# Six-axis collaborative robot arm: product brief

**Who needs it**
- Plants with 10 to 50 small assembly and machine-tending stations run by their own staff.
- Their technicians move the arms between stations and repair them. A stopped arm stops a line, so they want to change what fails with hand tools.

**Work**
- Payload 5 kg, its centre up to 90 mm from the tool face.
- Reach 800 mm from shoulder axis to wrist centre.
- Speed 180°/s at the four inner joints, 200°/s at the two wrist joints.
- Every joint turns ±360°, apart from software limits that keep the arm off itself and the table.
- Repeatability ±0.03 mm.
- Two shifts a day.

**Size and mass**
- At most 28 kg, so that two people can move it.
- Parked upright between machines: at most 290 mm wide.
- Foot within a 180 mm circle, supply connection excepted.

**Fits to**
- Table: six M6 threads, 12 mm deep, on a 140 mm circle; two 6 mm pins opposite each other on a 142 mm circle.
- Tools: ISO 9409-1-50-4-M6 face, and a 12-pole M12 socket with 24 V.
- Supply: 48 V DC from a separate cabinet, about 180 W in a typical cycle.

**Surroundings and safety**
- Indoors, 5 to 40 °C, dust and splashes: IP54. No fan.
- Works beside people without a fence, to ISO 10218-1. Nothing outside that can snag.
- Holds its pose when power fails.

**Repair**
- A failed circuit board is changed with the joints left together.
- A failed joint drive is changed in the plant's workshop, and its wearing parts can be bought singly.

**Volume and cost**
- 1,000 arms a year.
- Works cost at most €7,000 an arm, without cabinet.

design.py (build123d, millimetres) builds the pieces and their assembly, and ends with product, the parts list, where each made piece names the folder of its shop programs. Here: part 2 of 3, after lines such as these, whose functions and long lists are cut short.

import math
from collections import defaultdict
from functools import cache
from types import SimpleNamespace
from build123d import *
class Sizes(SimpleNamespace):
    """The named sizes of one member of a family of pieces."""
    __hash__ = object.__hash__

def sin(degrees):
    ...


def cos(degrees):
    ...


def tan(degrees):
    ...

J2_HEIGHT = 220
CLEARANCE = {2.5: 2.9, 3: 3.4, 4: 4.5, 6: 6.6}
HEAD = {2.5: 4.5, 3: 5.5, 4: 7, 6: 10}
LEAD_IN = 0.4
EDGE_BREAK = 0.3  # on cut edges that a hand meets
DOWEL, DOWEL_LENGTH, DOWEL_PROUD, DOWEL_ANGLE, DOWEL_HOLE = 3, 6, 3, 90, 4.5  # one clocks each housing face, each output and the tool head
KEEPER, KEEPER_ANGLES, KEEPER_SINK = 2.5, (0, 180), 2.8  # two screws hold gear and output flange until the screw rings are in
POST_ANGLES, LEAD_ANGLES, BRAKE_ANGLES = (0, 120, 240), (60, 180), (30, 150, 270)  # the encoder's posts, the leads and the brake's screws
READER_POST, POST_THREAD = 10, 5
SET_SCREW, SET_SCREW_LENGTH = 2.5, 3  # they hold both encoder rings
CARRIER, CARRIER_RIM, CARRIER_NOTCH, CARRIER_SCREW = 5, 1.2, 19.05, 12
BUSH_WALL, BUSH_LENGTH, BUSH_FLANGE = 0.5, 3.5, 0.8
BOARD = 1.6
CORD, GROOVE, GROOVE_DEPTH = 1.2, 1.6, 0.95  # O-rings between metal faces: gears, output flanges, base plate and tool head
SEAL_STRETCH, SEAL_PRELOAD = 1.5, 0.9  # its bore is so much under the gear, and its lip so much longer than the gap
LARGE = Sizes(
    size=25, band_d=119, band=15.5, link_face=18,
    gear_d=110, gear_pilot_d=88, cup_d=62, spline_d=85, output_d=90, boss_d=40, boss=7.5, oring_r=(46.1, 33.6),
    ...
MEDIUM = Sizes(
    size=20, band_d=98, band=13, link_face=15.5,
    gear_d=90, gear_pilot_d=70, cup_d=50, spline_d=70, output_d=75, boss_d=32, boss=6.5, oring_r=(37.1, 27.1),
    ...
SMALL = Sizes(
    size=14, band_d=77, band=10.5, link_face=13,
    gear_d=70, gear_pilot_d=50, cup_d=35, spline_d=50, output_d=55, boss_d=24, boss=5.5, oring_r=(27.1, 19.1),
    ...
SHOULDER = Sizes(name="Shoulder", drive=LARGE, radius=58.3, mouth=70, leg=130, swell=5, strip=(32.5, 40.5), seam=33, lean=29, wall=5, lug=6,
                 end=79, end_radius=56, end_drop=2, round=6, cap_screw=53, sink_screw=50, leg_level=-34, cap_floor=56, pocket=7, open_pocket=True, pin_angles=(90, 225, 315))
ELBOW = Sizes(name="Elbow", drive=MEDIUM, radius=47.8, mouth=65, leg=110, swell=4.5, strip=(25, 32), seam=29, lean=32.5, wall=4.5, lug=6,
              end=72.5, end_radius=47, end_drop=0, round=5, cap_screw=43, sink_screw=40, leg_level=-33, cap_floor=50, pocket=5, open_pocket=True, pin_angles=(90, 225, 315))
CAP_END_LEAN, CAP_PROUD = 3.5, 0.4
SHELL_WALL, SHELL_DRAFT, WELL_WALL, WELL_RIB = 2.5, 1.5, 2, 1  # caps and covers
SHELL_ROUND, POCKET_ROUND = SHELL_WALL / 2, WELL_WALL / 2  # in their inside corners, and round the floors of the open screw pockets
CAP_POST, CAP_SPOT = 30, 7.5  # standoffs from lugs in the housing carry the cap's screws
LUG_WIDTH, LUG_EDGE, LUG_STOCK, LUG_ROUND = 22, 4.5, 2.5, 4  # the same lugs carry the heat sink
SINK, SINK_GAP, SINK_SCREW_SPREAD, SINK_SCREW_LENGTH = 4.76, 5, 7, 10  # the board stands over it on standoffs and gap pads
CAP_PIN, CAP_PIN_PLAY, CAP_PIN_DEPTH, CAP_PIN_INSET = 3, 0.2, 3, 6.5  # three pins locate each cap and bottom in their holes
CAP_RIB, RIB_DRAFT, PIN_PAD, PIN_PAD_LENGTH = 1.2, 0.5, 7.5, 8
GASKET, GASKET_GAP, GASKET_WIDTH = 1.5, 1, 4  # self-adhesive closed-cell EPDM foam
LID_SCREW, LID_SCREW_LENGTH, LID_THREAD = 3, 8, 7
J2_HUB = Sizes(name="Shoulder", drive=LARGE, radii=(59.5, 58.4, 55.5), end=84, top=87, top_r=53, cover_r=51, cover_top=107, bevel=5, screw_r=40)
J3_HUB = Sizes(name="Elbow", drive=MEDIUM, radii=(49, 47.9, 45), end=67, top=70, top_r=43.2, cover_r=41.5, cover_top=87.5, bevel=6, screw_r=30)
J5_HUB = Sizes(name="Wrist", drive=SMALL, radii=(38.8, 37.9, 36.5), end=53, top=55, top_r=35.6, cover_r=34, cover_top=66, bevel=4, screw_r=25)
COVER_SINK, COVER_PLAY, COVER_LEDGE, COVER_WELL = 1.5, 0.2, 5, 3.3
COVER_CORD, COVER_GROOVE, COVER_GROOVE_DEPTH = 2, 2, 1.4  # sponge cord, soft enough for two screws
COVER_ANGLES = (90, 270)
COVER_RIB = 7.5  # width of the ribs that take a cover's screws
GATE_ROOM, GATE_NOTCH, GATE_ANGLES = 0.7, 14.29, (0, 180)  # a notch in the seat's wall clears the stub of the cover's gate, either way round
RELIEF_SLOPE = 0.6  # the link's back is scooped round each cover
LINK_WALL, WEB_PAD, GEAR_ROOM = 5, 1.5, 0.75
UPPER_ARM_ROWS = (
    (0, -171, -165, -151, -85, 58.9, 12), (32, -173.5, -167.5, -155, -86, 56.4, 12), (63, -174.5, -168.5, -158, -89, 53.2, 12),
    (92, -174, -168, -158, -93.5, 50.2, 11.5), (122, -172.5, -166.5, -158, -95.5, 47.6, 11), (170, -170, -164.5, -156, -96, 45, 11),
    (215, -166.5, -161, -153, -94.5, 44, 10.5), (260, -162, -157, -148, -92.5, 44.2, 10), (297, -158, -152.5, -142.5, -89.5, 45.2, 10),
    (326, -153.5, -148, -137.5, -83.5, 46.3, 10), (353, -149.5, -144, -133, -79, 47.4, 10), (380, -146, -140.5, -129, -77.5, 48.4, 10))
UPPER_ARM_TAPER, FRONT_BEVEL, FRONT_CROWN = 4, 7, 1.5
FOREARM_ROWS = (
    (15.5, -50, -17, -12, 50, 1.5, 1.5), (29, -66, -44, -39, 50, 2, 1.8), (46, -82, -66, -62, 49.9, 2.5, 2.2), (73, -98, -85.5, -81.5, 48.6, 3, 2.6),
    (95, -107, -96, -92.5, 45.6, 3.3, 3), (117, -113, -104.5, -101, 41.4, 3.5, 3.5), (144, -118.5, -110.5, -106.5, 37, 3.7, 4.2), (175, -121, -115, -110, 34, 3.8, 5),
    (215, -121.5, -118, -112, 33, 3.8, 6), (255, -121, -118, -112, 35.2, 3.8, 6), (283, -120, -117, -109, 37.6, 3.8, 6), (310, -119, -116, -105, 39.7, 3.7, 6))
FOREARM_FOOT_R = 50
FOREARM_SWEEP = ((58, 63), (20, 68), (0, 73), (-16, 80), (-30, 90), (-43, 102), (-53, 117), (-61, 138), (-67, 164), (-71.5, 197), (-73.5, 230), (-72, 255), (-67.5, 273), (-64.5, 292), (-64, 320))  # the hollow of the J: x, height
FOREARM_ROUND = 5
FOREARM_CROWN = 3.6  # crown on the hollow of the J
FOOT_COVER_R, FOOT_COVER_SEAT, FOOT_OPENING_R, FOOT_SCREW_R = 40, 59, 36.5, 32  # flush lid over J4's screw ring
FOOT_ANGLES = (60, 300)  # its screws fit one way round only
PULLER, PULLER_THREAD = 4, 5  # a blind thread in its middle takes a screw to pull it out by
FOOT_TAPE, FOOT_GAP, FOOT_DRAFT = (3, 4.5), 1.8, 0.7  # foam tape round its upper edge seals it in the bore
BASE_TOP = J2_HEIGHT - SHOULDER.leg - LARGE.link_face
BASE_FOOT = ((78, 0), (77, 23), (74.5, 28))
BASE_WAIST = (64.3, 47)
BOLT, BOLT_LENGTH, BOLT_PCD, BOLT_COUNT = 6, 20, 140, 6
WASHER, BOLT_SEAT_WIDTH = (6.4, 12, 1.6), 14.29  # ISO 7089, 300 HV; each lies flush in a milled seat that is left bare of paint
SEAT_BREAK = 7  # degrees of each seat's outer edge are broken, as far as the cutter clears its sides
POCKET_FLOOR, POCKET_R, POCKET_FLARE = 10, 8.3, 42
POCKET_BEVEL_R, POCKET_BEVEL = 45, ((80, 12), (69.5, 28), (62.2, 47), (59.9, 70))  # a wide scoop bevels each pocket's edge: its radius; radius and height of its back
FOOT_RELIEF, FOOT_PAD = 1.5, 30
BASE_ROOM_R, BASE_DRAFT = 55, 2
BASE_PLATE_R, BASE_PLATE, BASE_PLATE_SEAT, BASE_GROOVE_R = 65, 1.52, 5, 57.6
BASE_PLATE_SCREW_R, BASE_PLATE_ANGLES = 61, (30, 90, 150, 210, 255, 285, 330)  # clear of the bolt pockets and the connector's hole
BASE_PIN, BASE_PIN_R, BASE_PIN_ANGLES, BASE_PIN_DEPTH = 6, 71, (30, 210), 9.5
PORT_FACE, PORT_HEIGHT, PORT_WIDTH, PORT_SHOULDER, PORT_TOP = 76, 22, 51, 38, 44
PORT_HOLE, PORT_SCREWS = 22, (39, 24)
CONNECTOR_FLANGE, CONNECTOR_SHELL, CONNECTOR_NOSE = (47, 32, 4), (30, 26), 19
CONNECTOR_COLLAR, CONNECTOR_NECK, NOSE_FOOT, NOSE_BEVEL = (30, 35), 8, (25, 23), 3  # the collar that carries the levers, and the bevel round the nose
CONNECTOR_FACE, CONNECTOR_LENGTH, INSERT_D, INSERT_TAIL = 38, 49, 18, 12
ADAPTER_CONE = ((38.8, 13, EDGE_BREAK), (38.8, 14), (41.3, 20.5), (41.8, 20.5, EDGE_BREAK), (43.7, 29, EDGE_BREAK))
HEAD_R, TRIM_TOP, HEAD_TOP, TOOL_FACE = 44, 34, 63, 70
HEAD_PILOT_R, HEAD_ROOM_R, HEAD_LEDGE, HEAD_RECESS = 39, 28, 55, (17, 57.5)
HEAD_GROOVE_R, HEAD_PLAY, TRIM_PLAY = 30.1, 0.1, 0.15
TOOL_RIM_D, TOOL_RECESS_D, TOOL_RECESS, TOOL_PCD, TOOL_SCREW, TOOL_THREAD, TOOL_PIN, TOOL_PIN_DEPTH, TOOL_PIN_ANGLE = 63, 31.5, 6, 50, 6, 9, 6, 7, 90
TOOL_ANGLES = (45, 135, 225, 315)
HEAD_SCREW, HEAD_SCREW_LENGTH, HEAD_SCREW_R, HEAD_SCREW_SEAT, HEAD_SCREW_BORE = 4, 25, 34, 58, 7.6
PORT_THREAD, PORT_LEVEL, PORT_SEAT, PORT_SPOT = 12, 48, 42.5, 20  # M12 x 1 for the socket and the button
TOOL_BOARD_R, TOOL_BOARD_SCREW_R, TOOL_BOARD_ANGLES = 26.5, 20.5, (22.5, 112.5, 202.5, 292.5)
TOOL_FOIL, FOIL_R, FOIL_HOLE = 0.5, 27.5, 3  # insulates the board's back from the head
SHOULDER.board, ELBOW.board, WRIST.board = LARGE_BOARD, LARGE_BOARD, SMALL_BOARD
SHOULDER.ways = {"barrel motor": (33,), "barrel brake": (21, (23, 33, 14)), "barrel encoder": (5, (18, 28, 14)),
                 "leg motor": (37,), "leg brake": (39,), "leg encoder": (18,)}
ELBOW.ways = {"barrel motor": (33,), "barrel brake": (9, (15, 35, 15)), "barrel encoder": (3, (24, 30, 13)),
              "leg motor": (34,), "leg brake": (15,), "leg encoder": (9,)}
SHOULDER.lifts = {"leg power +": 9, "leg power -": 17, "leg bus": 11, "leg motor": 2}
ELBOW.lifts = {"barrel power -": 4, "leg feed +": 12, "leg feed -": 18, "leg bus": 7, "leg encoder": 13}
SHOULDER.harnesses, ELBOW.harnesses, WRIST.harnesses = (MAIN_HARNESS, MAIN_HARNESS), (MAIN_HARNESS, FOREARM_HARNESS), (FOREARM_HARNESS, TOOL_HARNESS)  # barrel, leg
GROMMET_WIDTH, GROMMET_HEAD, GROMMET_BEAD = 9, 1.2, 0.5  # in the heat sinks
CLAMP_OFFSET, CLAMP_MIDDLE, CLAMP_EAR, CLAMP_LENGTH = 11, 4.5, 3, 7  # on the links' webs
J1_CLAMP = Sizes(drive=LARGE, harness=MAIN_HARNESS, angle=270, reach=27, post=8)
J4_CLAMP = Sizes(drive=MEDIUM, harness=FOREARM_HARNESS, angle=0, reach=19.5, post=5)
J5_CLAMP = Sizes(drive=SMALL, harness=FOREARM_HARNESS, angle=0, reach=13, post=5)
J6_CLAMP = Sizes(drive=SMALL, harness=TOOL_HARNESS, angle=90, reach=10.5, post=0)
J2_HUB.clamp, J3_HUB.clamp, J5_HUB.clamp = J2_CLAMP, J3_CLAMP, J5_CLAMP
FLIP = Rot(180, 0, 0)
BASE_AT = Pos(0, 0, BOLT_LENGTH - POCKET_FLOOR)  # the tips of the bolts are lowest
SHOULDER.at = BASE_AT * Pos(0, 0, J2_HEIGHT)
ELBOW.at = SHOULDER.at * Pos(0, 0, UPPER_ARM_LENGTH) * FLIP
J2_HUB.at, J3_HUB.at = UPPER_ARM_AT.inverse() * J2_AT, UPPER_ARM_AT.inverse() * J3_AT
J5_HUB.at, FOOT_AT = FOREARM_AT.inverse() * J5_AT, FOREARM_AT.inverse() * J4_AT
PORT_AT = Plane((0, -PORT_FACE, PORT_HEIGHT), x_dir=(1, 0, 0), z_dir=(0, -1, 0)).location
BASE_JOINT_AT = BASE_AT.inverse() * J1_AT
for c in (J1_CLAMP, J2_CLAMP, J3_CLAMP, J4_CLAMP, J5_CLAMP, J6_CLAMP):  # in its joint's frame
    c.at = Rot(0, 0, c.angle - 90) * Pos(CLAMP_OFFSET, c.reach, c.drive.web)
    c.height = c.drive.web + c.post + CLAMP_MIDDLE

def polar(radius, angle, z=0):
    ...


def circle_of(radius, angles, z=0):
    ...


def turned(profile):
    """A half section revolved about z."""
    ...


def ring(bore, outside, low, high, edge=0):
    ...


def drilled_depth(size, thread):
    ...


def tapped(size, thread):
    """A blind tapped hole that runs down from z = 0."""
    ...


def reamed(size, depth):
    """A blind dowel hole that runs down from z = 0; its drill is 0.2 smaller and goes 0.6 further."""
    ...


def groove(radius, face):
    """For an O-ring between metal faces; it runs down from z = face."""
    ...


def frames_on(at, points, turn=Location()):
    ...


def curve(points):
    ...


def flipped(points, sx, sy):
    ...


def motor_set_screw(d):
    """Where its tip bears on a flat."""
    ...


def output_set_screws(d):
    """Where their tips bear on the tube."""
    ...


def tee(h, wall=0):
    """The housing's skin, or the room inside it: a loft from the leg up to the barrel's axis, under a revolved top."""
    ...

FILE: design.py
def cap_pins(h):
    """For each of the cap's pins, a frame on the floor of its hole, whose x points to the wall."""
    spots = [(h.seam_plane.from_local_coords(polar(reach - CAP_PIN_INSET, angle)), angle) for reach, angle in seam_outline(h) if angle in h.pin_angles]
    return [Plane(at - Vector(CAP_PIN_DEPTH, 0, 0), x_dir=(0, at.Y, at.Z), z_dir=(1, 0, 0)).location for at, angle in spots]


def lug_span(h):
    """From the barrel's axis to a lug's inner edge, and to the outer edge of its milled seat."""
    return min(h.sink_screw, h.cap_screw) - LUG_EDGE, max(h.sink_screw + LUG_EDGE + 0.5, h.cap_screw + 3.5)


@cache
def housing_room(h):
    """The cored room, less a collar behind each mouth, two lugs for heat sink and cap, and a pad for each of the cap's pins."""
    d = h.drive
    collar = turned([(0, 5), (h.radius + 3, 5), (h.radius + 3, -d.collar - 4), (h.radius - h.wall - 2, -d.collar - 4), (d.sleeve_d / 2 - 1, -d.collar), (0, -d.collar)])
    with BuildPart() as lugs:
        with BuildSketch(Plane(h.sink_at).offset(-h.lug)):
            with Locations(*[(side * (lug_span(h)[0] + 15), 0) for side in (1, -1)]):
                RectangleRounded(30, LUG_WIDTH, 1.5)
        extrude(amount=h.lug + LUG_STOCK)
        split(bisect_by=h.seam_plane.offset(1.5), keep=Keep.BOTTOM)
    with BuildPart() as pads:
        for at in cap_pins(h):
            with BuildSketch(Plane(at).offset(CAP_PIN_DEPTH - PIN_PAD_LENGTH)):
                with Locations((10, 0)):
                    SlotCenterToCenter(20, PIN_PAD)
            extrude(amount=2 * PIN_PAD_LENGTH)
        split(bisect_by=h.seam_plane.offset(1.5), keep=Keep.BOTTOM)
    with BuildPart() as room:
        add(tee(h, h.wall))
        add(lugs.part, mode=Mode.SUBTRACT)
        with Locations(h.barrel, h.foot):
            add(collar, mode=Mode.SUBTRACT)
        add(pads.part, mode=Mode.SUBTRACT)
    return room.part


def mouth_cuts(d):
    """What is machined in a housing's mouth: the sleeve's pilot, the screw ring and the dowel hole."""
    r = d.sleeve_d / 2
    with BuildPart() as cuts:
        add(turned([(0, 0), (r + LEAD_IN, 0), (r, -LEAD_IN), (r, -d.collar - 3), (0, -d.collar - 3)]))
        with Locations(*circle_of(d.ring_pcd / 2, d.ring_angles)):
            add(tapped(d.screw, d.mouth_thread))
        with Locations(polar(d.ring_pcd / 2, DOWEL_ANGLE)):
            add(reamed(DOWEL, DOWEL_LENGTH - DOWEL_PROUD))
    return cuts.part


def lug_frames(h):
    return [h.sink_at * Pos(side * h.cap_screw, 0) for side in (1, -1)]


def sink_screws(h):
    return [(sx * h.sink_screw, sy * SINK_SCREW_SPREAD, 0) for sx in (1, -1) for sy in (1, -1)]


@cache
def make_housing(h):
    with BuildPart() as housing:
        add(tee(h))
        split(bisect_by=h.seam_plane, keep=Keep.BOTTOM)
        add(housing_room(h), mode=Mode.SUBTRACT)
        with Locations(h.barrel, h.foot):
            add(mouth_cuts(h.drive), mode=Mode.SUBTRACT)
        with BuildSketch(Plane(h.sink_at)):
            RectangleRounded(2 * lug_span(h)[1], LUG_WIDTH + 2, LUG_ROUND)
        extrude(amount=LUG_STOCK + 1, mode=Mode.SUBTRACT)
        with Locations(*lug_frames(h), *frames_on(h.sink_at, sink_screws(h))):
            Hole(LID_SCREW / 2, h.lug)
        with Locations(*cap_pins(h)):
            add(ring(0, CAP_PIN + CAP_PIN_PLAY, 0, 2 * CAP_PIN_DEPTH), mode=Mode.SUBTRACT)
    return housing.part


# ================================================================ Heat sinks
def grommet_spots(h):
    return (0, 0, 0), (0, h.leg_level, 0)


def sink_outline(h):
    """A bar from lug to lug, with arms to the board's posts and a tongue for the leg's grommet. The cap's standoffs pass its ends."""
    (upper, lower), end = h.board.sink, h.sink_screw + LUG_EDGE
    half = [*upper, (end, LUG_WIDTH / 2), (end, -LUG_WIDTH / 2), *lower, (lower[-1][0], h.leg_level - GROMMET_WIDTH)]
    half = [p for before, p, after in zip([None, *half], half, [*half[1:], None]) if not (before and after and before[1] == p[1] == after[1])]
    with BuildSketch() as outline:
        Polygon(*[(-x, y) for x, y in half], *half[::-1], align=None)
        fillet(outline.vertices(), LUG_ROUND / 2)
        with Locations(*[(side * (h.cap_screw + 10), 0) for side in (1, -1)]):
            SlotCenterToCenter(20, CAP_SPOT, mode=Mode.SUBTRACT)
        for spot, harness in zip(grommet_spots(h), h.harnesses):
            with Locations(spot):
                SlotOverall(harness.grommet, GROMMET_WIDTH, mode=Mode.SUBTRACT)
    return outline.sketch


@cache
def make_heat_sink(h):
    """Carries the drive board, leads the heat of its bridges into the casting, and anchors both harnesses."""
    with BuildPart() as sink:
        extrude(sink_outline(h), SINK)
        for size, spots in ((CLEARANCE[LID_SCREW], sink_screws(h)), (h.board.post, board_posts(h.board))):
            with Locations(*spots):
                Hole(size / 2)
    return sink.part


@cache
def make_gap_pad(board):
    """Drawn at its free thickness; the transistors press it in by a fifth."""
    start, end, width = board.pad
    with BuildPart() as pad:
        with Locations(((start + end) / 2, 0, SINK_GAP / 2)):
            Box(end - start, width, SINK_GAP)
    return pad.part


def harness_wires(harness):
    """Offset and diameter of each wire, side by side."""
    return [(side * (harness.wire + harness.cable) / 2, harness.wire if side else harness.cable) for side in ((1, 0, -1) if harness.wire else (0,))]


def harness_section(harness):
    with BuildSketch() as section:
        for offset, size in harness_wires(harness):
            with Locations((offset, 0)):
                Circle(size / 2 + 0.05)
    return section.sketch


@cache
def make_grommet(harness):
    """Slit from one side and drawn shut on the wires; it can't turn in its oblong hole."""
    with BuildPart() as grommet:
        for more, low, high in ((GROMMET_BEAD, -1.5, 0), (0, 0, SINK), (GROMMET_HEAD, SINK, SINK + GROMMET_HEAD)):
            with BuildSketch(Plane.XY.offset(low)):
                SlotOverall(harness.grommet + 2 * more, GROMMET_WIDTH + 2 * more)
            extrude(amount=high - low)
        extrude(harness_section(harness), 2 * SINK, both=True, mode=Mode.SUBTRACT)
    return grommet.part


@cache
def make_cable_clamp(harness):
    """A flat clamp, drawn shut on the wires, with one ear that lies on z = 0."""
    with BuildPart() as clamp:
        with BuildSketch(Plane.XZ):
            with Locations((4 - CLAMP_OFFSET / 2 - 2, CLAMP_EAR / 2)):
                Rectangle(CLAMP_OFFSET + 4, CLAMP_EAR)
            with Locations((-CLAMP_OFFSET, CLAMP_MIDDLE - 0.5)):
                RectangleRounded(2 * harness.wire + harness.cable + 4, 2 * CLAMP_MIDDLE - 1, 1.5)
            with Locations((-CLAMP_OFFSET, CLAMP_MIDDLE)):
                add(harness_section(harness), mode=Mode.SUBTRACT)
        extrude(amount=CLAMP_LENGTH / 2, both=True)
        with Locations((0, 0, CLAMP_EAR)):
            Hole(CLEARANCE[LID_SCREW] / 2)
    return clamp.part


# ================================================================ Caps
@cache
def seam_outline(h):
    """The housing's outline in the seam's plane, as (distance from the middle, angle) every 15 degrees."""
    plane, reach = h.seam_plane, {}
    for angle in range(-90, 91, 15):
        ray = Axis(plane.origin, plane.x_dir * cos(angle) + plane.y_dir * sin(angle))
        reach[angle % 360] = reach[180 - angle] = max((p - plane.origin).dot(ray.direction) for p, _ in tee(h).find_intersection_points(ray))
    return [(reach[angle], angle) for angle in sorted(reach)]


def closed_curve(points):
    return Wire([Edge.make_spline(points, periodic=True, parameters=list(range(len(points) + 1)))])


def cap_body(h, wall):
    """Lofted from the seam to the round, leaning end face."""
    start, sections = h.seam + (GASKET_GAP - (1 if wall else 0)) / cos(h.lean), []
    for t in (0, 1 / 3, 2 / 3, 1):
        points = []
        for reach, angle in seam_outline(h):
            y, z = reach * cos(angle), reach * sin(angle) * cos(h.lean)
            first, last = math.hypot(y, z) + CAP_PROUD - wall, h.end_radius - wall - h.end_drop * z / math.hypot(y, z)
            y, z = (v / math.hypot(y, z) * (first + (last - first) * (0.35 * t + 0.65 * t * t)) for v in (y, z))
            points.append(((1 - t) * (start - z * tan(h.lean)) + t * (h.end - wall - z * tan(CAP_END_LEAN)), y, z))
        sections.append(closed_curve(points))
    with BuildPart() as body:
        add(Solid.make_loft(sections))
        fillet(body.faces().sort_by(Axis.X)[-1].edges(), h.round - wall)
    return body.part


def cap_pockets(h, wall=0):
    """The two drafted screw pockets; with a wall, the bosses that they make inside."""
    with BuildPart() as pockets:
        with BuildSketch(Plane.YZ.offset(h.cap_floor - (SHELL_WALL if wall else 0))):
            for side in (1, -1):
                if h.open_pocket:
                    with Locations((side * (h.cap_screw + 12), 0)):
                        RectangleRounded(32 + 2 * wall, 2 * (h.pocket + wall), 3.5 + wall)
                else:
                    with Locations((side * h.cap_screw, 0)):
                        Circle(h.pocket + wall)
        extrude(amount=35, taper=-SHELL_DRAFT)
        if h.open_pocket:
            fillet(pockets.edges().group_by(Axis.X)[0], POCKET_ROUND + wall)
    return pockets.part


def cap_rib(length):
    """A bead that carries a pin, and the rib that ties it to the wall."""
    with BuildPart() as rib:
        with BuildSketch():
            with Locations((6, 0)):
                Rectangle(12, CAP_RIB)
        extrude(amount=length, taper=-RIB_DRAFT)
        Cone(CAP_PIN / 2 + 0.1, CAP_PIN / 2 + 0.1 + length * tan(RIB_DRAFT), length, align=(Align.CENTER, Align.CENTER, Align.MIN))
    return rib.part


def cap_room(h):
    with BuildPart() as room:
        add(cap_body(h, SHELL_WALL))
        add(cap_pockets(h, WELL_WALL), mode=Mode.SUBTRACT)
        if h.open_pocket:
            fillet(room.edges(Select.NEW), SHELL_ROUND)
        for at in cap_pins(h):
            with Locations(at * Pos(0, 0, -CAP_PIN_DEPTH)):
                add(cap_rib(h.end + 10 - at.position.X), mode=Mode.SUBTRACT)
    return room.part


def cap_pin():
    return turned([(0, 0), (CAP_PIN / 2, 0, 0.3), (CAP_PIN / 2, 3 * CAP_PIN_DEPTH), (0, 3 * CAP_PIN_DEPTH)])


@cache
def make_cap(h):
    with BuildPart() as cap:
        add(cap_body(h, 0))
        add(cap_room(h), mode=Mode.SUBTRACT)
        add(cap_pockets(h), mode=Mode.SUBTRACT)
        with Locations(*cap_pins(h)):
            add(cap_pin())
        with Locations(*[at * Pos(0, 0, CAP_POST) for at in lug_frames(h)]):
            Cylinder(CLEARANCE[LID_SCREW] / 2, 3 * SHELL_WALL, mode=Mode.SUBTRACT)
    return cap.part


def gasket_outline(h, inset):
    return closed_curve([polar(reach - inset, angle) for reach, angle in seam_outline(h)])


@cache
def make_gasket(h):
    with BuildPart() as gasket:
        extrude(Face(gasket_outline(h, 0.2), [gasket_outline(h, 0.2 + GASKET_WIDTH)]), GASKET, dir=(0, 0, 1))
    return gasket.part


# ================================================================ Link hubs and covers
def hub_body(hub):
    face, (first, middle, last) = hub.drive.link_face, hub.radii
    with BuildPart() as body:
        with BuildSketch(Plane.XZ):
            with BuildLine():
                ThreePointArc((first, face), (middle, (face + hub.end) / 2), (last, hub.end))
                Polyline((last, hub.end), (hub.top_r, hub.top), (0, hub.top), (0, face), (first, face))
            make_face()
        revolve(axis=Axis.Z)
    return body.part


def relief(hub, wall=0):
    """The scoop round a cover; with a wall, the metal behind it."""
    low = hub.top - (COVER_SINK + 4 if wall else 3)
    r = hub.top_r - 1 + 0.8 * wall
    return turned([(0, low), (r, low), (r + 30 * RELIEF_SLOPE, low + 30), (0, low + 30)])


def gear_recess(d, stock=0):
    """The stepped recess that goes over the gear, and the pilot hole in the web."""
    wide, narrow, step, pilot = d.gear_d / 2 + GEAR_ROOM - stock, d.output_d / 2 + 1.5 - stock, d.ring + d.screw + 1 - stock, d.boss_d / 2 - stock
    edge = [(pilot, d.output - stock)] if stock else [(pilot + LEAD_IN, d.output), (pilot, d.output + LEAD_IN)]
    return [(0, d.link_face - 8), (wide, d.link_face - 8), (wide, step), (narrow, step), (narrow, d.output - stock), *edge, (pilot, d.web + WEB_PAD + 1), (0, d.web + WEB_PAD + 1)]


def spot_face(d):
    return HEAD[d.screw] + 1


def output_cuts(clamp):
    """What is machined where a link meets a drive: recess, spot-faced screw ring, dowel hole and the thread for the harness's clamp."""
    d = clamp.drive
    with BuildPart() as cuts:
        add(turned(gear_recess(d)))
        with Locations(*circle_of(d.output_pcd / 2, d.ring_angles, d.web)):
            Cylinder(CLEARANCE[d.screw] / 2, d.web - d.output + 1, align=(Align.CENTER, Align.CENTER, Align.MAX))
            Cylinder(spot_face(d) / 2, WEB_PAD + 1, align=(Align.CENTER, Align.CENTER, Align.MIN))
        with Locations(Pos(polar(d.output_pcd / 2, DOWEL_ANGLE, d.output)) * FLIP):
            add(reamed(DOWEL, DOWEL_HOLE - 1))
        with Locations(clamp.at):
            add(ring(0, spot_face(d), 0, WEB_PAD + 1))
            add(ring(0, LID_SCREW, d.output - d.web, 0))
    return cuts.part


def opening(d, radius, screw_r, angles, top):
    """The room above a web, less two ribs that take the cover's screws."""
    with BuildPart() as room:
        with BuildSketch(Plane.XY.offset(d.web + WEB_PAD)):
            Circle(radius)
            for angle in angles:
                with Locations(polar(screw_r + 10, angle)):
                    SlotCenterToCenter(20, COVER_RIB, rotation=angle, mode=Mode.SUBTRACT)
        extrude(amount=top - d.web - WEB_PAD)
    return room.part


def hub_opening(hub):
    return opening(hub.drive, hub.cover_r - COVER_LEDGE, hub.screw_r, COVER_ANGLES, hub.top + 1)


def groove_r(hub):
    return hub.cover_r - SHELL_WALL / 2


def gate_notches(hub):
    return circle_of(hub.cover_r + GATE_ROOM - GATE_NOTCH / 2, GATE_ANGLES)


def cover_cuts(hub):
    """What is machined for a round cover: its seat with two notches, the sponge cord's groove and two tapped holes."""
    seat = hub.top - COVER_SINK
    with BuildPart() as cuts:
        add(ring(0, 2 * (hub.cover_r + COVER_PLAY), seat, hub.top + 1))
        with Locations(*gate_notches(hub)):
            add(ring(0, GATE_NOTCH, seat, hub.top + 1))
        add(ring(2 * groove_r(hub) - COVER_GROOVE, 2 * groove_r(hub) + COVER_GROOVE, seat - COVER_GROOVE_DEPTH, seat))
        with Locations(*circle_of(hub.screw_r, COVER_ANGLES, seat)):
            add(tapped(LID_SCREW, LID_THREAD))
    return cuts.part


def cup(hub):
    """The metal round the gear's recess and in the web."""
    return ring(0, 2 * hub.radii[0] + 1, 0, hub.drive.web + WEB_PAD)


def wells(radius, angles, floor, wall=0):
    """Two drafted screw wells; with a wall, their bosses."""
    with BuildPart() as both:
        with BuildSketch(Plane.XY.offset(floor)):
            with Locations(*circle_of(radius, angles)):
                Circle(COVER_WELL + wall)
        extrude(amount=30, taper=-1)
    return both.part


def cover_body(hub, wall):
    seat, top, r = hub.top - COVER_SINK - (1 if wall else 0), hub.cover_top - wall, hub.cover_r - wall
    bevel = hub.bevel - 0.6 * wall
    with BuildPart() as body:
        add(turned([(0, seat), (r, seat), (r - (top - seat) * tan(SHELL_DRAFT), top, bevel), (0, top)]))
        if wall:
            fillet(body.edges().filter_by(GeomType.CIRCLE).sort_by(Axis.Z)[1:], SHELL_ROUND)
    return body.part


def lid_room(inside, screw_r, angles, seat):
    """The inside, less the wells' bosses and a rib from each to the rim, which takes the screw's force to the seal."""
    with BuildPart() as room:
        add(inside)
        add(wells(screw_r, angles, seat, WELL_WALL), mode=Mode.SUBTRACT)
        with BuildSketch(Plane.XY.offset(seat + 0.5)):
            for angle in angles:
                with Locations(polar(screw_r + 8, angle)):
                    Rectangle(10, WELL_RIB, rotation=angle)
        extrude(amount=30, taper=-0.7, mode=Mode.SUBTRACT)
    return room.part


def lid(outside, inside, screw_r, angles, seat):
    """A shell with two screw wells, whose floors lie on the seat."""
    with BuildPart() as shell:
        add(outside)
        add(lid_room(inside, screw_r, angles, seat), mode=Mode.SUBTRACT)
        add(wells(screw_r, angles, seat + SHELL_WALL), mode=Mode.SUBTRACT)
        with Locations(*circle_of(screw_r, angles, seat + SHELL_WALL)):
            Hole(CLEARANCE[LID_SCREW] / 2)
    return shell.part


@cache
def make_cover(hub):
    return lid(cover_body(hub, 0), cover_body(hub, SHELL_WALL), hub.screw_r, COVER_ANGLES, hub.top - COVER_SINK)


# ================================================================ Upper arm
def link_section(back, rest):
    """Closes a section: the crowned back, then the edges of one side from back to front, whose last one ends on the middle plane."""
    *side, front = rest
    return Wire([curve(back + flipped(back[-2::-1], 1, -1))] + [curve(flipped(e, 1, -1)) for e in side]
                + [curve(flipped(front, 1, -1) + front[-2::-1])] + [curve(e[::-1]) for e in side[::-1]])


def upper_arm_section(row, wall):
    z, back, crown, flank, front, width, bevel = row
    back, crown, flank, front, width = back + wall, crown + wall, flank + 0.5 * wall, front - wall, width - wall
    edge, corner = (crown, width - UPPER_ARM_TAPER - bevel + 0.5 * wall, z), (flank, width - UPPER_ARM_TAPER, z)
    nose, face = (front - FRONT_BEVEL + 0.5 * wall, width - 0.2, z), (front - FRONT_CROWN, width - FRONT_BEVEL + 0.5 * wall, z)
    middle = ((corner[0] + nose[0]) / 2, width - 0.33 * UPPER_ARM_TAPER, z)
    return link_section([edge, (back, 0, z)], [[edge, corner], [corner, middle, nose], [nose, face], [face, (front, 0, z)]])


def hubs_on(beam, hubs):
    """A link's beam, faced and scooped at each hub, with the hubs added."""
    with BuildPart() as link:
        add(beam)
        for hub in hubs:
            with Locations(hub.at):
                add(relief(hub), mode=Mode.SUBTRACT)
                add(hub_body(hub))
                add(ring(0, 2 * hub.radii[0] + 30, 0, hub.drive.link_face), mode=Mode.SUBTRACT)
    return link.part


def upper_arm_beam():
    return Solid.make_loft([upper_arm_section(row, 0) for row in UPPER_ARM_ROWS])


@cache
def upper_arm_room():
    with BuildPart() as room:
        add(Solid.make_loft([upper_arm_section(row, LINK_WALL) for row in UPPER_ARM_ROWS[1:-1]]))
        for hub in (J2_HUB, J3_HUB):
            with Locations(hub.at):
                add(cup(hub), mode=Mode.SUBTRACT)
                add(relief(hub, LINK_WALL), mode=Mode.SUBTRACT)
                add(hub_opening(hub))
    return room.part


@cache
def make_upper_arm():
    with BuildPart() as arm:
        add(hubs_on(upper_arm_beam(), (J2_HUB, J3_HUB)))
        add(upper_arm_room(), mode=Mode.SUBTRACT)
        for hub in (J2_HUB, J3_HUB):
            with Locations(hub.at):
                add(output_cuts(hub.clamp), mode=Mode.SUBTRACT)
                add(cover_cuts(hub), mode=Mode.SUBTRACT)
    return arm.part


# ================================================================ Forearm
def forearm_section(row, wall, slope=0):
    z, back, crown, flank, width, taper, bevel = row
    along, width, front = wall * math.hypot(1, slope), width - wall, FOREARM_FOOT_R - wall
    edge, corner = (crown + along, width - taper - bevel + 0.3 * wall, z), (flank + 0.8 * along, width - taper, z)
    # Low down the back is as round as the foot; higher up it is a shallow crown
    sag, half = edge[0] - back - along, edge[1]
    arc = 2 * math.degrees(math.atan(sag / half))
    crowned = [(back + along + half / sin(arc) * (1 - cos(arc * k / 3)), half / sin(arc) * sin(arc * k / 3), z) for k in (3, 2, 1, 0)]
    nose = [(front * sin(a), width * cos(a), z) for a in range(0, 91, 15)]
    return link_section(crowned, [[crowned[0], corner], [corner, (corner[0] / 2, width - taper / 4, z), nose[0]], nose])


@cache
def forearm_sweep(wall=0):
    """All that lies in the hollow of the J, whose face is crowned for draft; with a wall, that much more."""
    sections = []
    for y, sink in ((-55, FOREARM_CROWN), (0, 0), (55, FOREARM_CROWN)):
        points = []
        for k, (x, z) in enumerate(FOREARM_SWEEP):
            (xa, za), (xb, zb) = FOREARM_SWEEP[max(k - 1, 0)], FOREARM_SWEEP[min(k + 1, len(FOREARM_SWEEP) - 1)]
            step = (wall + sink) / math.hypot(xb - xa, zb - za)
            points.append((x - (zb - za) * step, y, z + (xb - xa) * step))
        far = (points[0][0], y, points[-1][2])
        sections.append(Wire([curve(points), curve([points[-1], far]), curve([far, points[0]])]))
    return Solid.make_loft(sections)


def forearm_beam():
    with BuildPart() as beam:
        add(Solid.make_loft([forearm_section(row, 0) for row in FOREARM_ROWS]))
        add(forearm_sweep(), mode=Mode.SUBTRACT)
        hollow = max(beam.faces(), key=lambda f: f.area * (abs(f.center(CenterOf.MASS).Y) < 1 and f.normal_at().X > 0 and f.normal_at().Z > 0))
        fillet([e for e in hollow.edges() if e.center().Z < FOREARM_ROWS[-1][0] - 1], FOREARM_ROUND)
    return beam.part


@cache
def forearm_room():
    """The beam's hollow runs from J4's web to the flanks of the ribs under J5's cover."""
    rows = FOREARM_ROWS[1:]
    slopes = [(b[1] - a[1]) / (b[0] - a[0]) for a, b in zip(FOREARM_ROWS, FOREARM_ROWS[2:] + FOREARM_ROWS[-1:])]
    with BuildPart() as room:
        add(Solid.make_loft([forearm_section(row, LINK_WALL, slope) for row, slope in zip(rows, slopes)]))
        add(forearm_sweep(LINK_WALL), mode=Mode.SUBTRACT)
        split(bisect_by=Plane.YZ.offset(-FOOT_OPENING_R / 2), keep=Keep.BOTTOM)
        split(bisect_by=Plane.XY.offset(MEDIUM.web + WEB_PAD), keep=Keep.TOP)
        split(bisect_by=Plane.XY.offset(J5_HUB.at.position.Z - COVER_RIB / 2), keep=Keep.BOTTOM)
        add(opening(MEDIUM, FOOT_OPENING_R, FOOT_SCREW_R, FOOT_ANGLES, FOREARM_SWEEP[5][1]))
        with Locations(J5_HUB.at):
            add(cup(J5_HUB), mode=Mode.SUBTRACT)
            add(relief(J5_HUB, LINK_WALL), mode=Mode.SUBTRACT)
            add(hub_opening(J5_HUB))
    return room.part


@cache
def make_forearm():
    with BuildPart() as arm:
        add(hubs_on(forearm_beam(), (J5_HUB,)))
        add(forearm_room(), mode=Mode.SUBTRACT)
        with Locations(J5_HUB.at):
            add(output_cuts(J5_CLAMP), mode=Mode.SUBTRACT)
            add(cover_cuts(J5_HUB), mode=Mode.SUBTRACT)
        with Locations(FOOT_AT):
            add(output_cuts(J4_CLAMP), mode=Mode.SUBTRACT)
        add(ring(0, 2 * FOOT_COVER_R, FOOT_COVER_SEAT, FOREARM_SWEEP[6][1]), mode=Mode.SUBTRACT)
        with Locations(*circle_of(FOOT_SCREW_R, FOOT_ANGLES, FOOT_COVER_SEAT)):
            add(tapped(LID_SCREW, LID_THREAD), mode=Mode.SUBTRACT)
    return arm.part


def foot_cone(wall):
    r, low = FOOT_COVER_R - FOOT_GAP - wall, FOOT_COVER_SEAT - (1 if wall else 0)
    return turned([(0, low), (r, low), (r - 50 * tan(FOOT_DRAFT), low + 50), (0, low + 50)])


def foot_cover_body(wall):
    with BuildPart() as body:
        add(foot_cone(wall), rotation=(0, 0, FOOT_ANGLES[0]))
        add(forearm_sweep(wall), mode=Mode.SUBTRACT)
        if wall:
            fillet(body.edges(Select.NEW), SHELL_ROUND)
    return body.part


PULLER_TOP = FOREARM_SWEEP[2][1]


def foot_cover_room():
    """The inside, less the boss for the puller's thread."""
    foot = PULLER_TOP - drilled_depth(PULLER, PULLER_THREAD) - SHELL_WALL
    with BuildPart() as room:
        add(foot_cover_body(SHELL_WALL))
        add(turned([(0, foot), (PULLER, foot, 1), (PULLER + 20 * tan(1), foot + 20), (0, foot + 20)]), mode=Mode.SUBTRACT)
    return room.part


@cache
def make_foot_cover():
    """Lies flush in the hollow of the J."""
    with BuildPart() as cover:
        add(lid(foot_cover_body(0), foot_cover_room(), FOOT_SCREW_R, FOOT_ANGLES, FOOT_COVER_SEAT))
        with Locations((0, 0, PULLER_TOP + 1)):
            add(tapped(PULLER, PULLER_THREAD + 1), mode=Mode.SUBTRACT)
    return cover.part


def make_foot_tape():
    """Follows the cover's upper edge, drawn at its free thickness."""
    thickness, width = FOOT_TAPE
    with BuildPart() as tape:
        add(foot_cone(-thickness))
        add(forearm_sweep(0.3 + width), mode=Mode.INTERSECT)
        add(forearm_sweep(0.3), mode=Mode.SUBTRACT)
        add(foot_cone(0), mode=Mode.SUBTRACT)
    return tape.part


# ================================================================ Base
BOLT_ANGLES = [360 * k / BOLT_COUNT for k in range(BOLT_COUNT)]
BOLT_SEAT = POCKET_FLOOR - WASHER[2]
SEAT_RIM = BASE_FOOT[0][0] + (BASE_FOOT[1][0] - BASE_FOOT[0][0]) * BOLT_SEAT / BASE_FOOT[1][1]
PORT_LEAN = PORT_SHOULDER * tan(BASE_DRAFT)
PORT_SCREW_SPOTS = [(sx * PORT_SCREWS[0] / 2, sy * PORT_SCREWS[1] / 2, 0) for sx, sy in ((1, 1), (-1, 1), (-1, -1), (1, -1))]


def bolt_pocket():
    """A round-backed pocket that flares toward the rim."""
    back = [(BOLT_PCD / 2 - POCKET_R * sin(POCKET_FLARE), side * POCKET_R * cos(POCKET_FLARE)) for side in (1, -1)]
    mouth = [(x + 25 * cos(POCKET_FLARE), y + math.copysign(25 * sin(POCKET_FLARE), y)) for x, y in back]
    with BuildPart() as pocket:
        with BuildSketch(Plane.XY.offset(POCKET_FLOOR)):
            with BuildLine():
                ThreePointArc(back[0], (BOLT_PCD / 2 - POCKET_R, 0), back[1])
                Polyline(back[1], mouth[1], mouth[0], back[0])
            make_face()
        extrude(amount=BASE_TOP, dir=(0, 0, 1), taper=-SHELL_DRAFT)
    return pocket.part

def pocket_bevel():
    with BuildPart() as scoop:
        for back, z in POCKET_BEVEL:
            with BuildSketch(Plane.XY.offset(z)):
                with Locations((back + POCKET_BEVEL_R, 0)):
                    Circle(POCKET_BEVEL_R)
        loft()
    return scoop.part


def port_boss():
    half, lean = PORT_WIDTH / 2, PORT_LEAN
    with BuildPart() as boss:
        with BuildSketch(Plane.XZ.offset(BASE_ROOM_R - 5)):
            with BuildLine():
                ThreePointArc((half - lean, PORT_SHOULDER), (0, PORT_TOP), (lean - half, PORT_SHOULDER))
                Polyline((lean - half, PORT_SHOULDER), (-half, FOOT_RELIEF), (half, FOOT_RELIEF), (half - lean, PORT_SHOULDER))
            make_face()
        extrude(amount=PORT_FACE - BASE_ROOM_R + 5, dir=(0, -1, 0))
    return boss.part


def seat_break():
    with BuildPart() as bevel:
        with BuildSketch(Plane.XZ.rotated((0, 0, -SEAT_BREAK / 2))), Locations((SEAT_RIM + EDGE_BREAK, BOLT_SEAT + EDGE_BREAK)):
            Polygon((0, 0), (-3 * EDGE_BREAK, 0), (0, -3 * EDGE_BREAK), align=None)
        revolve(axis=Axis.Z, revolution_arc=SEAT_BREAK)
    return bevel.part


def base_room():
    top = J2_HEIGHT - SHOULDER.leg - LARGE.web - WEB_PAD
    return turned([(0, -3), (BASE_ROOM_R, -3), (BASE_ROOM_R - (top + 3) * tan(BASE_DRAFT), top, 4), (0, top)])


@cache
def base_skin():
    with BuildPart() as base:
        with BuildSketch(Plane.XZ):
            with BuildLine():
                ThreePointArc(BASE_FOOT[-1], BASE_WAIST, (LARGE.band_d / 2, BASE_TOP))
                Polyline((LARGE.band_d / 2, BASE_TOP), (0, BASE_TOP), (0, 0), *BASE_FOOT)
            make_face()
        revolve(axis=Axis.Z)
        with BuildSketch():
            Circle(BASE_FOOT[0][0] + 2)
            with PolarLocations(BOLT_PCD / 2, BOLT_COUNT):
                Rectangle(FOOT_PAD, FOOT_PAD, mode=Mode.SUBTRACT)
        extrude(amount=FOOT_RELIEF, mode=Mode.SUBTRACT)
        with PolarLocations(0, BOLT_COUNT):
            add(bolt_pocket(), mode=Mode.SUBTRACT)
            add(pocket_bevel(), mode=Mode.SUBTRACT)
        add(port_boss())
    return base.part


@cache
def make_base():
    with BuildPart() as base:
        add(base_skin())
        add(base_room(), mode=Mode.SUBTRACT)
        with Locations(BASE_JOINT_AT):
            add(output_cuts(J1_CLAMP), mode=Mode.SUBTRACT)
        add(ring(0, 2 * BASE_PLATE_R, -1, BASE_PLATE_SEAT), mode=Mode.SUBTRACT)
        add(groove(BASE_GROOVE_R, BASE_PLATE_SEAT + GROOVE_DEPTH), mode=Mode.SUBTRACT)
        with BuildSketch(Plane.XY.offset(BOLT_SEAT)), PolarLocations(BOLT_PCD / 2 + 10, BOLT_COUNT):
            SlotCenterToCenter(20, BOLT_SEAT_WIDTH)
        extrude(amount=WASHER[2] + 1, mode=Mode.SUBTRACT)
        with PolarLocations(0, BOLT_COUNT):
            add(seat_break(), mode=Mode.SUBTRACT)
        with Locations(*circle_of(BOLT_PCD / 2, BOLT_ANGLES, BOLT_SEAT)):
            Hole(CLEARANCE[BOLT] / 2, BOLT_SEAT)
        with Locations(*[Pos(at) * FLIP for at in circle_of(BASE_PLATE_SCREW_R, BASE_PLATE_ANGLES, BASE_PLATE_SEAT)]):
            add(tapped(LID_SCREW, LID_THREAD + 1), mode=Mode.SUBTRACT)
        with Locations(*[Pos(at) * FLIP for at in circle_of(BASE_PIN_R, BASE_PIN_ANGLES)]):
            add(reamed(BASE_PIN, BASE_PIN_DEPTH), mode=Mode.SUBTRACT)
        with Locations(PORT_AT):
            add(ring(0, PORT_WIDTH + 20, 0, 5), mode=Mode.SUBTRACT)
            add(ring(0, PORT_HOLE, BASE_ROOM_R - 6 - PORT_FACE, 0), mode=Mode.SUBTRACT)
            with Locations(*PORT_SCREW_SPOTS):
                add(tapped(LID_SCREW, LID_THREAD), mode=Mode.SUBTRACT)
        joint_face, port_face = base.faces().filter_by(Axis.Z).sort_by(Axis.Z)[-1], base.faces().filter_by(Axis.Y).sort_by(Axis.Y)[0]
        pad_rims = base.edges().group_by(Axis.Z)[0].filter_by(GeomType.CIRCLE).group_by(SortBy.RADIUS)[-1]
        chamfer(joint_face.outer_wire().edges() + port_face.outer_wire().edges() + pad_rims, EDGE_BREAK)
    return base.part


@cache
def make_base_plate():
    with BuildPart() as plate:
        with BuildSketch():
            Circle(BASE_PLATE_R - 0.3)
            with Locations(*circle_of(BASE_PLATE_SCREW_R, BASE_PLATE_ANGLES)):
                Circle(CLEARANCE[LID_SCREW] / 2, mode=Mode.SUBTRACT)
        extrude(amount=BASE_PLATE)
    return plate.part


@cache
def make_base_connector():
    """Bulkhead housing with its gasket and two locking levers."""
    (width, height, flange), shell = CONNECTOR_FLANGE, CONNECTOR_SHELL
    with BuildPart() as connector:
        with BuildSketch():
            RectangleRounded(width, height, 4)
            with Locations(*PORT_SCREW_SPOTS):
                Circle(CLEARANCE[LID_SCREW] / 2, mode=Mode.SUBTRACT)
        extrude(amount=flange)
        for size, radius, start, end in ((shell, 2.5, 0, CONNECTOR_FACE - 4), (CONNECTOR_COLLAR, 8, CONNECTOR_NECK, CONNECTOR_FACE - 4), (NOSE_FOOT, 2.5, 0, CONNECTOR_FACE)):
            with BuildSketch(Plane.XY.offset(start)):
                RectangleRounded(*size, radius)
            extrude(amount=end - start)
        with BuildSketch(Plane.YZ):
            with Locations((0, 22)):
                SlotOverall(22, 14, rotation=90)
        extrude(amount=shell[0] / 2 + 4, both=True)
        Hole(INSERT_D / 2)
    return connector.part


def make_connector_insert():
    """The insulator that holds the contacts apart; the wires are crimped in from behind."""
    with BuildPart() as insert:
        add(ring(0, INSERT_D, -INSERT_TAIL, CONNECTOR_FACE))
        nose = (CONNECTOR_NOSE, CONNECTOR_NOSE)
        for size, reach in ((NOSE_FOOT, CONNECTOR_FACE), (nose, CONNECTOR_FACE + NOSE_BEVEL), (nose, CONNECTOR_LENGTH)):
            with BuildSketch(Plane.XY.offset(reach)):
                RectangleRounded(*size, 2.5)
        loft(ruled=True)
    return insert.part


# ================================================================ Tool head
HEAD_DOWEL = polar(HEAD_SCREW_R, DOWEL_ANGLE, SMALL.web)


def adapter_profile():
    d, pilot = SMALL, HEAD_PILOT_R - HEAD_PLAY / 2
    wide, *recess = gear_recess(d)[1:-2]
    return [(d.boss_d / 2, d.web, LEAD_IN), (pilot, d.web, LEAD_IN), (pilot, ADAPTER_CONE[-1][1]), *ADAPTER_CONE[::-1], (wide[0], d.link_face, 0.3), *recess]


@cache
def make_tool_adapter():
    d = SMALL
    with BuildPart() as adapter:
        add(turned(adapter_profile()))
        with Locations(*circle_of(d.output_pcd / 2, d.ring_angles, d.web)):
            Hole(CLEARANCE[d.screw] / 2)
        with Locations(polar(d.output_pcd / 2, DOWEL_ANGLE, d.web)):
            Hole(DOWEL / 2)
        with Locations(*circle_of(HEAD_SCREW_R, TOOL_ANGLES, d.web)):
            add(tapped(HEAD_SCREW, LID_THREAD + 1), mode=Mode.SUBTRACT)
        with Locations(J6_CLAMP.at):
            Hole(LID_SCREW / 2)
        with Locations(HEAD_DOWEL):
            add(reamed(DOWEL, DOWEL_LENGTH - DOWEL_PROUD), mode=Mode.SUBTRACT)
        add(groove(HEAD_GROOVE_R, d.web), mode=Mode.SUBTRACT)
    return adapter.part


def trim_profile():
    bore, low, high = HEAD_PILOT_R + TRIM_PLAY / 2, ADAPTER_CONE[-1][1], TRIM_TOP - TRIM_PLAY
    return [(bore, high, 0.3), (HEAD_R, high, LEAD_IN), (HEAD_R, low, LEAD_IN), (bore, low, LEAD_IN)]


@cache
def make_trim_ring():
    return turned(trim_profile())


def head_profile():
    rim, recess, (room, ceiling) = (TOOL_RIM_D - 0.02) / 2, TOOL_RECESS_D / 2, HEAD_RECESS
    return [(0, TOOL_FACE - TOOL_RECESS), (recess, TOOL_FACE - TOOL_RECESS), (recess, TOOL_FACE, LEAD_IN), (rim, TOOL_FACE, 0.6), (rim, HEAD_TOP), (HEAD_R, HEAD_TOP, 0.6),
            (HEAD_R, TRIM_TOP, LEAD_IN), (HEAD_PILOT_R, TRIM_TOP, LEAD_IN), (HEAD_PILOT_R, SMALL.web), (HEAD_ROOM_R, SMALL.web, LEAD_IN), (HEAD_ROOM_R, HEAD_LEDGE),
            (room, HEAD_LEDGE), (room, ceiling), (0, ceiling)]


def head_port(side):
    """The seat of the socket (1) or the button (-1), in J6's frame."""
    return Plane((side * PORT_SEAT, 0, PORT_LEVEL), x_dir=(0, 0, 1), z_dir=(side, 0, 0)).location


@cache
def make_tool_head():
    with BuildPart() as head:
        add(turned(head_profile()))
        with Locations(*circle_of(TOOL_PCD / 2, TOOL_ANGLES, TOOL_FACE)):
            add(tapped(TOOL_SCREW, TOOL_THREAD), mode=Mode.SUBTRACT)
        with Locations(polar(TOOL_PCD / 2, TOOL_PIN_ANGLE, TOOL_FACE)):
            add(reamed(TOOL_PIN, TOOL_PIN_DEPTH), mode=Mode.SUBTRACT)
        with Locations(*circle_of(HEAD_SCREW_R, TOOL_ANGLES, TOOL_FACE)):
            CounterBoreHole(CLEARANCE[HEAD_SCREW] / 2, HEAD_SCREW_BORE / 2, TOOL_FACE - HEAD_SCREW_SEAT)
        with Locations(*[Pos(at) * FLIP for at in circle_of(TOOL_BOARD_SCREW_R, TOOL_BOARD_ANGLES, HEAD_LEDGE)]):
            add(tapped(KEEPER, POST_THREAD + 0.5), mode=Mode.SUBTRACT)
        with Locations(Pos(HEAD_DOWEL) * FLIP):
            add(reamed(DOWEL, DOWEL_HOLE - 1), mode=Mode.SUBTRACT)
        with Locations(head_port(1), head_port(-1)):
            add(ring(0, PORT_SPOT, 0, 3), mode=Mode.SUBTRACT)
            add(ring(0, PORT_THREAD, HEAD_ROOM_R - 2 - PORT_SEAT, 0), mode=Mode.SUBTRACT)
    return head.part


@cache
def make_tool_socket():
    """M12 flange socket under its knurled cap."""
    with BuildPart() as socket:
        add(turned([(0, 17.5), (6.5, 17.5, 0.5), (6.5, 15.5), (9.5, 15.5, 0.6), (9.5, 11, 0.6), (7.5, 11), (7.5, 0), (PORT_THREAD / 2, 0), (PORT_THREAD / 2, -10, 0.6), (0, -10)]))
        with BuildSketch():
            RegularPolygon(8.5, 6, major_radius=False)
        extrude(amount=3.5)
    return socket.part


@cache
def make_button():
    return turned([(0, 4.5), (4, 4.5, 0.6), (4, 2), (9, 2, 0.6), (9, 0), (PORT_THREAD / 2, 0), (PORT_THREAD / 2, -10, 0.6), (0, -10)])


# ================================================================ Boards
def board_posts(board):
    return [(x, y, 0) for x, y in board.posts]


def drive_board_outline(board):
    with BuildSketch() as outline:
        Circle(board.radius)
        Rectangle(2 * board.flats, 2 * board.radius + 2, mode=Mode.INTERSECT)
        for x, y, radius in board.notches:
            with Locations((x, y)):
                Circle(radius, mode=Mode.SUBTRACT)
        Circle(board.hole / 2, mode=Mode.SUBTRACT)
    return outline.sketch


@cache
def make_drive_board(board):
    with BuildPart() as bare:
        extrude(drive_board_outline(board), BOARD)
        with Locations(*board_posts(board)):
            Hole(board.post / 2 + 0.1)
    return bare.part


TOOL_BOARD_HOLES = circle_of(TOOL_BOARD_SCREW_R, [-a for a in TOOL_BOARD_ANGLES])


def tool_board_outline():
    with BuildSketch() as outline:
        Circle(TOOL_BOARD_R)
    return outline.sketch


@cache
def make_tool_board():
    with BuildPart() as bare:
        extrude(tool_board_outline(), BOARD)
        with Locations(*TOOL_BOARD_HOLES):
            Hole(KEEPER / 2 + 0.1)
    return bare.part


@cache
def make_tool_foil():
    with BuildPart() as foil:
        with BuildSketch():
            Circle(FOIL_R)
            with Locations(*TOOL_BOARD_HOLES):
                Circle(FOIL_HOLE / 2, mode=Mode.SUBTRACT)
        extrude(amount=TOOL_FOIL)
    return foil.part


# ================================================================ Copies, joins and order of assembly
PLACES, BODIES, JOINS = defaultdict(list), defaultdict(list), []
LINKS = ("base", "shoulder", "upper arm", "elbow", "forearm", "wrist", "tool head")
UP, DOWN, RIGHT, LEFT = (0, 0, 1), (0, 0, -1), (1, 0, 0), (-1, 0, 0)


def put(piece, at, body):
    """Records one copy, and gives its name."""
    PLACES[piece].append(at)
    BODIES[body].append(f"{piece}-{len(PLACES[piece])}")
    return BODIES[body][-1]


def copies(piece, shape):
    return [at * shape for at in PLACES[piece]]


def screws(size, length, frames, body):
    return [put(f"Screw M{size}x{length}", at, body) for at in frames]


def standoffs(size, length, frames, body):
    return [put(f"Standoff M{size}x{length}", at, body) for at in frames]


def lid_screws(frames, body):
    return [put("Sealing screw", at, body) for at in frames]


def way_of(at, sign=1):
    return [round(sign * v, 6) for v in Plane(at).z_dir]


def step(copies, way, travel):
    return {"put": [copies] if isinstance(copies, str) else copies, "from": list(way), "travel": travel}


def built_aside(name, first, steps, way, travel):
    """A sub-assembly, and the step that brings it in."""
    return [{"group": name, "steps": [{"put": [first]}, *steps]}, step("@" + name, way, travel)]


def fit_drive(axis, d, at, housing_copy, housing, link):
    """One drive in its housing. Gives the steps that build and mount it, and the copies that the joint names."""
    rotor, out, back = f"{axis} rotor", way_of(at), way_of(at, -1)

    def part(name, body, z=0, turn=Location()):
        return put(f"{name} {d.size}", at * Pos(0, 0, z) * turn, body)

    def set_screws(tips, body):
        return [step(put("Set screw", at * tip * Pos(0, 0, SET_SCREW_LENGTH), body), way_of(at * tip), 25) for tip in tips]

    sleeve, stator, spring = part("Sleeve", housing), part("Stator", housing), part("Wave spring", housing)
    shaft, magnets = part("Rotor shaft", rotor), part("Magnet ring", rotor)
    front, rear = ([part("Bearing inner ring", rotor, z), part("Bearing outer ring", housing, z)] for z in (d.front_bearing, d.rear_bearing - d.bearing[2]))
    plate, seal, oring = part("Bearing plate", housing), part("Lip seal", housing, d.seal_seat), part("Gear O-ring", housing, d.plate - GROOVE_DEPTH / 2)
    seat_snap, shaft_snap, cam_snap = part("Seat snap ring", housing, d.bearing_top), part("Shaft snap ring", rotor, d.bearing_top), part("Cam snap ring", rotor, d.cam_top)
    gear = [part("Flexspline", housing), part("Gear outer ring", housing), part("Gear inner ring", link), part("Rigid ring", link), part("Wave generator", rotor)]
    gear_keepers = screws(KEEPER, d.keeper_screw, frames_on(at, circle_of(d.ring_pcd / 2, KEEPER_ANGLES, d.keeper_screw + 0.5)), housing)
    flange, tube, nose_seal = part("Output flange", link), part("Cable tube", link), part("Output lip seal", link, d.recess, FLIP)
    output_oring = part("Output O-ring", link, d.spline + GROOVE_DEPTH / 2)
    bushes = part("Cable bush", link, d.tube_top), part("Cable bush", link, d.tube_end, FLIP)
    flange_pin = put("Dowel", at * Pos(polar(d.output_pcd / 2, DOWEL_ANGLE, d.output + DOWEL_PROUD - DOWEL_LENGTH)), link)
    flange_keepers = screws(KEEPER, LID_SCREW_LENGTH, frames_on(at, circle_of(d.output_pcd / 2, KEEPER_ANGLES, d.output - KEEPER_SINK)), link)
    brake = [part("Brake", housing), part("Brake disc", rotor)]
    brake_screws = screws(d.post, d.brake_screw, frames_on(at, circle_of(d.post_pcd / 2, BRAKE_ANGLES, d.brake_back), FLIP), housing)
    motor_ring, output_ring, reader = part("Motor encoder ring", rotor), part("Output encoder ring", link), part("Encoder reader", housing)
    carrier, low = part("Encoder carrier", housing), d.carrier - d.tube_bearing[2]
    tube_bearing = [part("Tube bearing inner ring", link, low), part("Tube bearing outer ring", housing, low)]
    posts = standoffs(d.post, READER_POST, frames_on(at, circle_of(d.post_pcd / 2, POST_ANGLES, d.brake_back), FLIP), housing)
    carrier_screws = screws(d.post, CARRIER_SCREW, frames_on(at, circle_of(d.post_pcd / 2, POST_ANGLES, d.carrier - CARRIER), FLIP), housing)
    mouth_pin = put("Dowel", at * Pos(polar(d.ring_pcd / 2, DOWEL_ANGLE, DOWEL_PROUD - DOWEL_LENGTH)), housing)
    ring_screws = screws(d.screw, d.ring_screw, frames_on(at, circle_of(d.ring_pcd / 2, d.ring_angles, d.ring)), housing)
    # Like the O-rings, the face seal stands free in the middle of its room; fitted, its back lies on the band's ledge and its lip takes the whole preload
    band, face_seal = part("Band", housing), part("Face seal", housing, -SEAL_PRELOAD / 2)
    link_screws = screws(d.screw, d.output_screw, frames_on(at, circle_of(d.output_pcd / 2, d.ring_angles, d.web)), link)

    JOINS.extend([[stator, sleeve, "glue"], [magnets, shaft, "glue"], [front[0], shaft, "press"], [rear[0], shaft, "press"],
                  [seat_snap, plate, "snap"], [shaft_snap, shaft, "snap"], [cam_snap, shaft, "snap"], [seal, plate, "press"], [nose_seal, flange, "press"],
                  [tube, flange, "press"], [tube_bearing[0], output_ring, "press"], *[[bush, tube, "press"] for bush in bushes],
                  [flange_pin, flange, "press"], [mouth_pin, housing_copy, "press"], [band, sleeve, "press"], [face_seal, gear[1], "press"]])
    inside = [step(stator, out, 60), step(spring, out, 70),
              *built_aside(f"{axis} rotor", shaft, [step(magnets, back, 80), step(rear, back, 40)], out, 100),
              *built_aside(f"{axis} bearing plate", plate, [step(front, out, 25), step(seat_snap, out, 20), step(oring, out, 20)], out, 55),
              step(shaft_snap, out, 45), step(seal, out, 40), step(gear, out, 50), step(gear_keepers, out, 45), step(cam_snap, out, 15),
              *built_aside(f"{axis} output", flange, [step(tube, back, 20), step(nose_seal, back, 135), step(output_oring, back, 135), step(flange_pin, out, 15)], out, 145),
              step(flange_keepers, out, 20), step(brake, back, 50), step(brake_screws, back, 35),
              step(motor_ring, back, 30), *set_screws([motor_set_screw(d)], rotor), step(posts, back, 30),
              *built_aside(f"{axis} encoder", carrier, [step(tube_bearing, out, 10), step(reader, out, 10), step(output_ring, out, 20)], back, 20),
              step(carrier_screws, back, 20), *set_screws(output_set_screws(d), link)]
    steps = [step(mouth_pin, out, 15), *built_aside(f"{axis} drive", sleeve, inside, out, 145), step(ring_screws, out, 60), step(band, out, 60), step(face_seal, out, 50)]
    return Sizes(axis=axis, drive=d, at=at, housing=housing, link=link, rotor=rotor, steps=steps, stator=stator, magnets=magnets, gear=gear,
                 link_screws=step(link_screws, out, 70), bushes=bushes)


def fit_housing(h, barrel_axis, barrel_link, leg_axis, leg_link):
    """A two-axis module. The housing takes both drives on the bench; heat sink and board follow on the arm, over both harnesses, and the cap last."""
    body, board, on_sink = h.name.lower(), h.board, h.at * h.sink_at * Pos(0, 0, SINK)
    h.copy = put(f"{h.name} housing", h.at, body)
    h.barrel_joint = fit_drive(barrel_axis, h.drive, h.at * h.barrel, h.copy, body, barrel_link)
    h.leg_joint = fit_drive(leg_axis, h.drive, h.at * h.foot, h.copy, body, leg_link)
    sink = put(f"{h.name} heat sink", h.at * h.sink_at, body)
    grommets = [put(f"{harness.name} grommet", at, body) for harness, at in zip(h.harnesses, frames_on(h.at * h.sink_at, grommet_spots(h)))]
    pads = [put(f"{board.name} gap pad", on_sink * Pos(x, y) * Rot(0, 0, angle), body) for plug, (x, y, angle) in board.plugs.items() if plug.endswith("motor")]
    electrics = [[sink], screws(LID_SCREW, SINK_SCREW_LENGTH, frames_on(on_sink, sink_screws(h)), body), grommets, pads,
                 standoffs(board.post, SINK_GAP, frames_on(on_sink, board_posts(board)), body), [put(f"{board.name} drive board", h.at * h.board_at, body)],
                 screws(board.post, SINK_GAP, frames_on(h.at * h.board_at * Pos(0, 0, BOARD), board_posts(board)), body),
                 standoffs(LID_SCREW, CAP_POST, [h.at * at for at in lug_frames(h)], body)]
    gasket, cap = put(f"{h.name} gasket", h.at * h.seam_plane.location, body), put(f"{h.name} cap", h.at, body)
    cap_screws = lid_screws([h.at * at * Pos(0, 0, CAP_POST + SHELL_WALL) for at in lug_frames(h)], body)
    JOINS.extend([[gasket, h.copy, "glue"], *[[pad, sink, "glue"] for pad in pads], *[[grommet, sink, "press"] for grommet in grommets]])
    h.steps = [*h.barrel_joint.steps, *h.leg_joint.steps]
    h.electrics = [step(group, RIGHT, 60) for group in electrics]
    h.closing = [step(gasket, RIGHT, 80), step(cap, RIGHT, 90), step(cap_screws, RIGHT, 40)]


def fit_cover(hub, at, body):
    seat, out = hub.top - COVER_SINK, way_of(at)
    oring = put(f"{hub.name} cover O-ring", at * Pos(0, 0, seat - COVER_GROOVE_DEPTH / 2), body)
    cover = put(f"{hub.name} link cover", at, body)
    return [step(oring, out, 30), step(cover, out, 30), step(lid_screws(frames_on(at, circle_of(hub.screw_r, COVER_ANGLES, seat + SHELL_WALL)), body), out, 35)]


def fit_harness(joint, clamp):
    """What closes round a harness that lies in a joint: the rear bush through the cap's opening, then the front bush and the clamp on the link's side."""
    foot, out, (front, rear) = joint.at * clamp.at, way_of(joint.at), joint.bushes
    steps = [{"put": [rear], "path": [way_of(joint.at, -BUSH_LENGTH - 0.5), [90, 0, 0]]}, step(front, out, 45)]
    ear = foot * Pos(0, 0, clamp.post)
    if clamp.post:
        steps.append(step(standoffs(LID_SCREW, clamp.post, [foot], joint.link), out, 45))
    return steps + [step(put(clamp.harness.clamp, ear, joint.link), out, 40),
                    step(screws(LID_SCREW, 6 if clamp.post == SINK_GAP else LID_SCREW_LENGTH, [ear * Pos(0, 0, CLAMP_EAR)], joint.link), out, 40)]


def into_pockets(copies, lift):
    """Over each of the base's bolt holes from the side, then down."""
    return [{"put": [copy], "path": [[0, 0, lift], [round(v, 2) for v in polar(90, angle)]]} for copy, angle in zip(copies, BOLT_ANGLES)]


put("Base", BASE_AT, "base")
fit_housing(SHOULDER, "J2", "upper arm", "J1", "base")
fit_housing(ELBOW, "J3", "upper arm", "J4", "forearm")
